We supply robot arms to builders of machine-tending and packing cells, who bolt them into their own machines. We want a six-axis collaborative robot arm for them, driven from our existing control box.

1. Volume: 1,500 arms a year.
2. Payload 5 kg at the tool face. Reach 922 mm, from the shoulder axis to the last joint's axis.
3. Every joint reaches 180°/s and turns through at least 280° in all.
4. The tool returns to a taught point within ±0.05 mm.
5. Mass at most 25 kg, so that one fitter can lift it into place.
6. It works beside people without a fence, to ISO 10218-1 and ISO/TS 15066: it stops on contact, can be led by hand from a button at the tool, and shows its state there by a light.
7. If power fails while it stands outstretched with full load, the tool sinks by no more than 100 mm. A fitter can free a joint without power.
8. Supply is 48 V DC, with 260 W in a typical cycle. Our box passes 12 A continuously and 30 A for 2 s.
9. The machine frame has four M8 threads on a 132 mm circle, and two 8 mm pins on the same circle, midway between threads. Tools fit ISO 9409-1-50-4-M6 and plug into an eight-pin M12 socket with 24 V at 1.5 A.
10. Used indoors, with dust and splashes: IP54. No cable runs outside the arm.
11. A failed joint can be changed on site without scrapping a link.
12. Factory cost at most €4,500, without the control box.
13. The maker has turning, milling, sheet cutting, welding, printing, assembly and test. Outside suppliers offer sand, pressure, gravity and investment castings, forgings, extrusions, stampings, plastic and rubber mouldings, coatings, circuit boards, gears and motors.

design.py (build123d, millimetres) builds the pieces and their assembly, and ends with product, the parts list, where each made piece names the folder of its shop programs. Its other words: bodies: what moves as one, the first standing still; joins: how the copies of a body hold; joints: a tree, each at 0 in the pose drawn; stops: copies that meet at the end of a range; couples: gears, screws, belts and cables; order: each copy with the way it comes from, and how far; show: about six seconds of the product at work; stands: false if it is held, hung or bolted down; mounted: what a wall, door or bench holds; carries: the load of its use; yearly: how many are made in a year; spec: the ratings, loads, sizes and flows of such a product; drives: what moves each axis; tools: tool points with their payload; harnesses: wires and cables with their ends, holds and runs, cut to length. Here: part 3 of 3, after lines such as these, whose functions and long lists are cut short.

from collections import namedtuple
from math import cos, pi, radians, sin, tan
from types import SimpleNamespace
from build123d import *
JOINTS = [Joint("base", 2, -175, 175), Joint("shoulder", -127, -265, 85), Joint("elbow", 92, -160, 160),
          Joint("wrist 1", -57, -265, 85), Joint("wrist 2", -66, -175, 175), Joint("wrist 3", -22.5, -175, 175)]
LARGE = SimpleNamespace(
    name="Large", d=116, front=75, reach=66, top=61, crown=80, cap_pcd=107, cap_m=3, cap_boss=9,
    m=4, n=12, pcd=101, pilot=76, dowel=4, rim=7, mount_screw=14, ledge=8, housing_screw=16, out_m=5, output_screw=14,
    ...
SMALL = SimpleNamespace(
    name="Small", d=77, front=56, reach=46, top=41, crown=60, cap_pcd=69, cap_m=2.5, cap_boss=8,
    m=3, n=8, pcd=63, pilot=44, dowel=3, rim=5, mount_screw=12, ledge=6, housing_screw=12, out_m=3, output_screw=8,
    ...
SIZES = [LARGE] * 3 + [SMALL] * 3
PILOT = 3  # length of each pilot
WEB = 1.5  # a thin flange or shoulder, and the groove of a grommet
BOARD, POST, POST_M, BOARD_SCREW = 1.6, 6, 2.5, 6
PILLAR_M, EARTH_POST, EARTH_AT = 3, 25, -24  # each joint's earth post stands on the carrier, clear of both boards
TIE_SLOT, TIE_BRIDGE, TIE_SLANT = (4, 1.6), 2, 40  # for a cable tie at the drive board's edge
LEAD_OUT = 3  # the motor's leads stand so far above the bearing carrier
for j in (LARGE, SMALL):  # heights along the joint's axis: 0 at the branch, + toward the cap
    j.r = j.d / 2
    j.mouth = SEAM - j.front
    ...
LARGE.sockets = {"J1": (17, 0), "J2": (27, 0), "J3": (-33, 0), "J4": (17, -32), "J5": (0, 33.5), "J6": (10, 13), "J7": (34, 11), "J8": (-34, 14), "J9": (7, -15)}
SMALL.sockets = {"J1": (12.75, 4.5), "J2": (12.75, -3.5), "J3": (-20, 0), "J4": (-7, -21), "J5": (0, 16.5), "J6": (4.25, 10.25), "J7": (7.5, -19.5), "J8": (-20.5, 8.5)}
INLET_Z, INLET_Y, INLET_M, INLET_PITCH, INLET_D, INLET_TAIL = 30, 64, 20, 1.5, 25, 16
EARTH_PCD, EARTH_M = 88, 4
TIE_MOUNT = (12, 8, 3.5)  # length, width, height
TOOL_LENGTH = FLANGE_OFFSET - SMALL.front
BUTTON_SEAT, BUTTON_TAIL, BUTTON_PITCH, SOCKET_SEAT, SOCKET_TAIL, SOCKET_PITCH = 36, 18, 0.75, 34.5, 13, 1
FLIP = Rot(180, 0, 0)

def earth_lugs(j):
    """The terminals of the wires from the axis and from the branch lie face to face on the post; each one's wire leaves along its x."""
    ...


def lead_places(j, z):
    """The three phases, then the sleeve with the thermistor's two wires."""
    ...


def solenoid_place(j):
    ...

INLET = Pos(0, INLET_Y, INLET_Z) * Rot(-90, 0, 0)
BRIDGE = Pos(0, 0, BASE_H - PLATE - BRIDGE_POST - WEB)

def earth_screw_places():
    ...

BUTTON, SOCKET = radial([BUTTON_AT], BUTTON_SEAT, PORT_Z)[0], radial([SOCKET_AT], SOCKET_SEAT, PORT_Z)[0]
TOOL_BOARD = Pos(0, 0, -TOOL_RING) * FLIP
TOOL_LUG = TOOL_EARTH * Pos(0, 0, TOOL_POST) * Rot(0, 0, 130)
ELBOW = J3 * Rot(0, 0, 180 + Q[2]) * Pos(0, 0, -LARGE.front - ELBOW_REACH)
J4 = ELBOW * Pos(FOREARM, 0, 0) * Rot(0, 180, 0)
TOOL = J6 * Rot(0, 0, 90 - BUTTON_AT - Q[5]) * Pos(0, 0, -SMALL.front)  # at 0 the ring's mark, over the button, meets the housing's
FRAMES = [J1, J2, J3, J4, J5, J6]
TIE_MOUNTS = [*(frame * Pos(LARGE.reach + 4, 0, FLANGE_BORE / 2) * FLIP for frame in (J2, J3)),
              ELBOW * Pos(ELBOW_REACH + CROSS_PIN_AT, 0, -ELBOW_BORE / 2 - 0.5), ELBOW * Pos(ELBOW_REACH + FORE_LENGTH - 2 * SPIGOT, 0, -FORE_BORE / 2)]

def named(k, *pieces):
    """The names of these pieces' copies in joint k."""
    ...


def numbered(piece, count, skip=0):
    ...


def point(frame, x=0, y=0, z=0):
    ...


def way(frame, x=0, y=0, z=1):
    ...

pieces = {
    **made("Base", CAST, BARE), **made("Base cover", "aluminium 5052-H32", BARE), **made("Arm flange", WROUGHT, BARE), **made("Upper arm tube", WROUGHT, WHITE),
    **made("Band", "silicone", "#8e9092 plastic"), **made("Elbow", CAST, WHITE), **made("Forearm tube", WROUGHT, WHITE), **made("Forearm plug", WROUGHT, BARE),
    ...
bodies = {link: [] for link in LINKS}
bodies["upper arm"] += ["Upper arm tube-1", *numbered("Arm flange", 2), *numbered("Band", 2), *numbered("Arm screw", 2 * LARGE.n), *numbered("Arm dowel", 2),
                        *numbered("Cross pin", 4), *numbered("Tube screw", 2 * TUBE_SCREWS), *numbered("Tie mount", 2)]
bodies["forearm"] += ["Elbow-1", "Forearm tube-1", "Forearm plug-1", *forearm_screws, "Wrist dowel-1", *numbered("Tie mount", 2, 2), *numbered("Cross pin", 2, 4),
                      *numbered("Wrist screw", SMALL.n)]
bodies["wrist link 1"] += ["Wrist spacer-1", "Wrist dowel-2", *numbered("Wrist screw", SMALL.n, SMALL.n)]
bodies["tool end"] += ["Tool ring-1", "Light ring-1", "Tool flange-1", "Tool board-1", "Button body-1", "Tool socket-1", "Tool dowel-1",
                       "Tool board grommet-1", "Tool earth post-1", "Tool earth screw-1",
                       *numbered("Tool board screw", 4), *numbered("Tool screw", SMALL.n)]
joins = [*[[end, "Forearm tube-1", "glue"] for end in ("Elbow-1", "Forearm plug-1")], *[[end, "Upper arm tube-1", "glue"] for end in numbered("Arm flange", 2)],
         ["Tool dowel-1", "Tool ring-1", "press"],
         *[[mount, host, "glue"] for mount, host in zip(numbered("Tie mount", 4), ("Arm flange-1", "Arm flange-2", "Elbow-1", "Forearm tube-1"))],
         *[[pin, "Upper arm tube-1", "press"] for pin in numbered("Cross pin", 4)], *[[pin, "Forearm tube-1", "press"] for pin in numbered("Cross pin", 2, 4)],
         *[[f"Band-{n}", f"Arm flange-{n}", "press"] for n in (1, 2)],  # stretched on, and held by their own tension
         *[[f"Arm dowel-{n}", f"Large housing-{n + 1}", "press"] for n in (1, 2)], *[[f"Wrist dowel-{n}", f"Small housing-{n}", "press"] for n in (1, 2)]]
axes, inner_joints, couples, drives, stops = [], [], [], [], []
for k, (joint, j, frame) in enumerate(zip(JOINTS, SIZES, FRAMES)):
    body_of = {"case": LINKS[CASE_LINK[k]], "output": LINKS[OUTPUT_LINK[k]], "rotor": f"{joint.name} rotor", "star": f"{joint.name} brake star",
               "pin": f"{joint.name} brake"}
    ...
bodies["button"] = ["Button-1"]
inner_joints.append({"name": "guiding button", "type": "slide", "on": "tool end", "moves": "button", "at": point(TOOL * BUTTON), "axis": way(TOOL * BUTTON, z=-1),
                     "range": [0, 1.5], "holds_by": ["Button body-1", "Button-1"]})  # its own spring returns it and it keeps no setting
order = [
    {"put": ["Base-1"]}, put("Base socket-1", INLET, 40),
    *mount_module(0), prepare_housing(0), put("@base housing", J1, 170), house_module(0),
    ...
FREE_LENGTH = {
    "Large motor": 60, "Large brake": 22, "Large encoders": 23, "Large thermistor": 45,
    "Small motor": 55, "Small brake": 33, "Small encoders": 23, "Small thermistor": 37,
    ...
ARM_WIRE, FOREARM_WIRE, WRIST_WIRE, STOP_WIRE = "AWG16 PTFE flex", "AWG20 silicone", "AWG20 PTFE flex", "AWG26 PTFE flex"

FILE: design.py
CAN_PAIR, ARM_PAIR, WRIST_PAIR = "2x{} twisted pair, thin-wall PTFE flex robot cable without jacket, 15 mm lay", (0.08, 1.5), (0.05, 1.1)  # mm2 a core, mm across
ALIKE = "not keyed apart: the two sockets of a kind are joined pin to pin, ahead of the fuses"
Fan = namedtuple("Fan", "name ends holds runs")  # one end of a bus section: from its hold to the supply plug, the signal plug and the earth terminal


def on_drive(k, ref, **more):
    return {"board": named(k, "drive board")[0], "ref": ref, **more}


def leads(copy, at, pitch):
    return {"on": copy, "by": "lead", "at": point(at), "out": way(at), "row": way(at, x=1, z=0), "pitch": pitch}


def ring_terminal(screw, m, at, **more):
    return {"on": screw, "by": f"ring M{m}", "at": point(at), "out": way(at, x=1, z=0), "row": way(at), **more}


def module_harnesses(k):
    """Motor, thermistor, brake and encoders are plugged to the joint's own drive board."""
    j, frame, large = SIZES[k], FRAMES[k], SIZES[k] is LARGE
    top, edge, windings = j.drive_z + BOARD, -j.board_flat - 2, named(k, "windings")[0]
    _, phases, _, sensor = (frame * place * Rot(0, 0, 90) for place in lead_places(j, j.deck + LEAD_OUT))
    coil = Pos(j.can[0] / 2 - 0.5, 0, j.can_top - 2) * Rot(0, 90, 90) if large else Pos(0, -4, j.can_top)
    encoder_nets = {"+5V": "red", "GND": "black", "SCK": "yellow", "MISO": "green", "MOSI": "blue", "CS_MOTOR": "white", "CS_OUTPUT": "grey"}
    kinds = {
        "motor": (leads(windings, phases, j.lead + 2), "J3", [(edge - 2, 0, j.drive_z), (edge - 3, 0, top + 15), (edge + 3, 0, j.crown - 5)],
                  [(net, f"AWG{16 if large else 20} PTFE {colour}", j.rated_amps) for net, colour in zip("UVW", ("red", "yellow", "black"))]),
        "thermistor": (leads(windings, sensor, 0.7), "J8", [(edge, j.sockets["J8"][1], j.drive_z), (edge + 3, j.sockets["J8"][1], top + 11)],
                       [("MOTOR_HEAT", "AWG30 PTFE white", 0.001), ("GND", "AWG30 PTFE black", 0.001)]),
        "brake": (leads(named(k, "brake solenoid")[0], frame * solenoid_place(j) * coil, 1), "J4",
                  [] if large else [(0, -j.brake_r - 4, top + 2), (0.7 * j.sockets["J4"][0], -j.brake_r - 3, top + 11)],
                  [("+48V_BRAKE", "AWG28 PTFE red", 0.13), ("BRAKE", "AWG28 PTFE blue", 0.13)]),
        "encoders": ({"board": named(k, "encoder board")[0], "ref": "J1"}, "J5", [(0, j.notch_y, top + 10)],
                     [(net, f"AWG30 PTFE {colour}", 0.03) for net, colour in encoder_nets.items()])}
    return [{"name": f"{JOINTS[k].name} {kind}", "after": on_bench(k), "ends": {"unit": unit, "drive": on_drive(k, ref)},
             "runs": [["unit", FREE_LENGTH[f"{j.name} {kind}"], *(point(frame, *p) for p in points), "drive"]],
             "wires": [[net, f"unit.{pin}", f"drive.{pin}", size, amps] for pin, (net, size, amps) in enumerate(wires, 1)]}
            for kind, (unit, ref, points, wires) in kinds.items()]


def on_bench(k):
    return named(k, "board screw")[0]


def housed(k):
    return named(k, "housing screw")[0]


def fan(name, hold, ends, lengths, bows):
    ends = {f"{name} {use}": end for use, end in zip(("supply", "signals", "earth"), ends)}
    return Fan(name, ends, {name: hold}, [[name, length, *bow, end] for end, length, bow in zip(ends, lengths, bows)])


def bows_over(k, x, supply, signals):
    """The wires rise from a hold at x, and come down on their sockets."""
    j, frame, top = SIZES[k], FRAMES[k], SIZES[k].drive_z + BOARD
    (x1, y1), (x2, y2) = j.sockets[supply], j.sockets[signals]
    return [[point(frame, (x + x1) / 2, y1 / 2, j.crown - 5)], [point(frame, (x + x2) / 2, y2 / 2, top + 15)]]


def on_post(k, n):
    return ring_terminal(named(k, "earth post")[0], PILLAR_M, FRAMES[k] * earth_lugs(SIZES[k])[n], after=named(k, "earth screw")[0])


def axis_fan(k, supply="J1", cut_for=None):
    """From the grommet in the middle of joint k's drive board."""
    j, frame, grip = SIZES[k], FRAMES[k], named(k, "board grommet")[0]
    ends = [on_drive(k, supply, keyed=ALIKE), on_drive(k, "J6", keyed=ALIKE), on_post(k, 0)]
    hold = {"by": grip, "at": point(frame, z=j.drive_z + BOARD / 2), "along": way(frame), "after": grip}
    bow = [point(frame, 1, -8, j.drive_z + 14), point(frame * earth_lugs(j)[0], 17, 0, 2)]
    return fan("axis", hold, ends, FREE_LENGTH[f"{cut_for or j.name} axis"], [*bows_over(k, 0, supply, "J6"), bow])


def branch_fan(k, after, name="branch", cut_for=None):
    """From the tie at the edge of joint k's drive board, which the wires cross at a slant."""
    j, frame = SIZES[k], FRAMES[k]
    lug, x = frame * earth_lugs(j)[1], j.board_flat + j.bundle / 2 + 0.5
    ends = [on_drive(k, "J2", keyed=ALIKE, after=after), on_drive(k, "J7", keyed=ALIKE, after=after), on_post(k, 1)]
    hold = {"tie": named(k, "drive board")[0], "at": point(frame, x, 0, j.drive_z + BOARD / 2), "along": way(frame * Rot(TIE_SLANT, 0, 0)), "after": after}
    bow = [point(frame, x, -10, j.drive_z + 14), point(lug, 10, 0, 12), point(lug, 18, 0, 6)]
    return fan(name, hold, ends, FREE_LENGTH[f"{cut_for or j.name} branch"], [*bows_over(k, x, "J2", "J7"), bow])


def out_of_axis(k):
    return point(FRAMES[k], z=-SIZES[k].front)


def up_branch(k):
    """In at a housing's branch, and up beside the motor."""
    j = SIZES[k]
    return [point(FRAMES[k], j.reach - 2 * PILOT, 0, 2), point(FRAMES[k], j.cup_d / 2 + 3, j.bundle, j.deck - 4)]


def cores(rail, wire, amps, first, second):
    """first, second: the pins of supply, return, earth and the two stop lines, which end at the last joint."""
    kinds = [(rail, f"{wire} red", amps), ("GND", f"{wire} black", amps), ("PE", f"{wire} green-yellow", 0),
             ("BRAKE_FEED", f"{STOP_WIRE} orange", 0.12), ("TORQUE_ON", f"{STOP_WIRE} violet", 0.003)]
    return [[net, a, b, size, load] for (net, size, load), a, b in zip(kinds, first, second)]


def can_pair(wire, first, second, pins=("1", "2")):
    """It is finer in the wrist, whose short runs twist most."""
    core, d = WRIST_PAIR if wire == WRIST_WIRE else ARM_PAIR
    return {"kind": CAN_PAIR.format(core), "d": d, "from": first, "to": second, "cores": [["CANH", pins[0], "1", "yellow", 0.05], ["CANL", pins[1], "2", "green", 0.05]]}


def pins_of(end, rail):
    plus, minus = (2, 1) if rail == "+48V_BUS" else (1, 2)  # pin 1 of an XT30 is its minus
    stop_lines = [] if end.name == "tool" else [f"{end.name} signals.3", f"{end.name} signals.4"]
    return [f"{end.name} supply.{plus}", f"{end.name} supply.{minus}", f"{end.name} earth.1", *stop_lines]


def bus(name, after, first, between, second, rail, wire, amps, **holds):
    return {"name": f"{name} bus", "after": after, "ends": first.ends | second.ends, "holds": first.holds | second.holds | holds,
            "runs": [{"via": [first.name, *between, second.name], "cover": "braid"}, *first.runs, *second.runs],
            "wires": cores(rail, wire, amps, pins_of(first, rail), pins_of(second, rail)), "cables": [can_pair(wire, f"{first.name} signals", f"{second.name} signals")]}


def on_mount(n, after):
    place = TIE_MOUNTS[n]
    return {"tie": f"Tie mount-{n + 1}", "at": point(place, z=TIE_MOUNT[2] + 2.6), "along": way(place, x=1, z=0), "after": after}


def wrist_bus(k, amps):
    name = JOINTS[k].name
    return bus(name, on_bench(k), axis_fan(k), [FREE_LENGTH[name], out_of_axis(k), *up_branch(k + 1)], branch_fan(k + 1, housed(k + 1)), "+48V_WRIST", WRIST_WIRE, amps)


lamps, base_fan = TOOL * TOOL_BOARD, axis_fan(0)
earth, bond = (ring_terminal(screw, EARTH_M, place * Rot(0, 0, 180), after=screw) for screw, place in zip(numbered("Earth screw", 2), earth_screw_places()))
foot_bus = {
    "name": "foot bus", "after": housed(0),
    "ends": {**base_fan.ends, "inlet": leads("Base socket-1", INLET * Pos(0, 0, -INLET_TAIL) * FLIP, 2.4), "earth": earth, "bond": bond},
    "holds": {**base_fan.holds, "bridge": {"by": "Bridge grommet-1", "at": point(BRIDGE, z=WEB / 2), "along": [0, 0, 1], "after": "Bridge grommet-1"}},
    "runs": [{"via": ["axis", FREE_LENGTH["foot"], "bridge"], "cover": "braid"}, *base_fan.runs, ["bridge", FREE_LENGTH["inlet"], [0, 14, INLET_Z - 3], "inlet"],
             ["bridge", FREE_LENGTH["bond"], [10, 0, INLET_Z + 2], [20, 0, INLET_Z + 22], "bond"], ["inlet", FREE_LENGTH["earth"], [-16, 22, INLET_Z + 8], "earth"]],
    "wires": [*cores("+48V_BUS", ARM_WIRE, 12, ["inlet.1", "inlet.2", "bond.1", "inlet.6", "inlet.7"], pins_of(base_fan, "+48V_BUS")),
              ["PE", "inlet.3", "earth.1", f"{ARM_WIRE} green-yellow"]],
    "cables": [can_pair(ARM_WIRE, "inlet", "axis signals", ("4", "5"))]}
tool_ends = [*({"board": "Tool board-1", "ref": ref, "after": "Tool board screw-1"} for ref in ("J1", "J4")),
             ring_terminal("Tool earth post-1", PILLAR_M, lamps * TOOL_LUG, after="Tool earth screw-1")]
tool_grip = {"by": "Tool board grommet-1", "at": point(lamps, z=BOARD / 2), "along": way(lamps), "after": "Tool board grommet-1"}
tool_fan = fan("tool", tool_grip, tool_ends, FREE_LENGTH["tool board"],
               [[point(lamps, 0, 5, 22)], [point(lamps, -4, 6, 16)], [point(lamps, -4, 4, 13), point(lamps, -5, 16, 13), point(lamps, 1, 19, 11)]])
tool_nets = {"RS485_A": "white", "RS485_B": "brown", "IN1": "green", "IN0": "yellow", "+24V_TOOL": "grey", "OUT1": "pink", "OUT0": "blue", "GND": "red"}

harnesses = [
    *(harness for k in range(6) for harness in module_harnesses(k)), foot_bus,
    bus("shoulder", on_bench(1), axis_fan(1), [FREE_LENGTH["shoulder"], out_of_axis(1), *up_branch(0)], branch_fan(0, housed(1)), "+48V_BUS", ARM_WIRE, 12),
    bus("upper arm", housed(1), branch_fan(1, housed(1), "near"), [FREE_LENGTH["arm end"], "root", FREE_LENGTH["upper arm"], "tip", FREE_LENGTH["arm end"]],
        branch_fan(2, housed(2), "far"), "+48V_BUS", ARM_WIRE, 12, root=on_mount(0, housed(1)), tip=on_mount(1, "Band-2")),
    bus("forearm", on_bench(2), axis_fan(2, "J9", "forearm"),
        [FREE_LENGTH["elbow"], out_of_axis(2), point(ELBOW, 20), "root", FREE_LENGTH["forearm"], "tip", FREE_LENGTH["forearm end"], point(J4, SMALL.reach, 0, 14)],
        branch_fan(3, housed(3), cut_for="forearm"), "+48V_WRIST", FOREARM_WIRE, 4.8, root=on_mount(2, housed(2)), tip=on_mount(3, "Tie mount-4")),
    wrist_bus(3, 3.5), wrist_bus(4, 2.2),
    bus("tool", on_bench(5), axis_fan(5), [FREE_LENGTH["tool"]], tool_fan, "+48V_WRIST", WRIST_WIRE, 0.9),
    {"name": "tool socket", "after": "Light ring-1",
     "ends": {"socket": leads("Tool socket-1", TOOL * SOCKET * Pos(0, 0, -SOCKET_TAIL) * FLIP * Rot(0, 0, 90), 1.2), "board": {"board": "Tool board-1", "ref": "J2"}},
     "runs": [["socket", FREE_LENGTH["tool socket"], point(lamps, -5, -4, 20), point(lamps, -12, 12, 20), point(lamps, -17, 5, 19), "board"]],
     "wires": [[net, f"socket.{pin}", f"board.{pin}", f"AWG26 PTFE {colour}", 1.5 if net in ("+24V_TOOL", "GND") else 0.3]
               for pin, (net, colour) in enumerate(tool_nets.items(), 1)]},
    {"name": "guiding button", "after": "Light ring-1",
     "ends": {"button": leads("Button body-1", TOOL * BUTTON * Pos(0, 0, -BUTTON_TAIL) * FLIP * Rot(0, 0, 90), 2), "board": {"board": "Tool board-1", "ref": "J3"}},
     "runs": [["button", FREE_LENGTH["button"], point(lamps, 7, 0, 21), point(lamps, 12, 13, 21), point(lamps, 16, 6, 19), "board"]],
     "wires": [["BUTTON", "button.1", "board.1", "AWG28 PTFE white", 0.01], ["GND", "button.2", "board.2", "AWG28 PTFE black", 0.01]]}]

product = {
    "name": "Six-axis collaborative robot arm, 5 kg",
    "yearly": 1500,
    "pieces": pieces,
    "bodies": bodies,
    "joins": joins,
    "joints": axes + inner_joints,
    "stops": stops,
    "couples": couples,
    "drives": drives,
    "tools": [{"on": "Tool flange-1", "at": point(TOOL, z=-TOOL_LENGTH), "payload_kg": 5}],
    "order": order,
    "harnesses": harnesses,
    "show": [
        {"move": {"base": -40, "shoulder": 45, "elbow": 0, "wrist 1": -43, "wrist 2": -24, "wrist 3": -90}, "seconds": 1.3},
        {"move": {"shoulder": 65, "elbow": 8, "wrist 1": -71}, "seconds": 0.7},
        {"move": {"shoulder": 45, "elbow": -10, "wrist 1": -33}, "seconds": 0.7},
        {"move": {"base": 70, "wrist 2": 35, "wrist 3": 90}, "seconds": 1.4},
        {"move": {"shoulder": 90, "elbow": -40, "wrist 1": -48, "wrist 2": -24}, "seconds": 0.8},
        {"move": {joint.name: 0 for joint in JOINTS}, "seconds": 1.4}],
    "carries": [{"on": ["Tool flange-1"], "newtons": 49}],
    "stands": False,
    "mounted": ["Base-1"],
    "spec": {"grams": 22000, "volts": 48, "watts": 260, "ip": 54, "mates": [["Base-1", "PCD 132"], ["Tool flange-1", "PCD 50"]]},
}
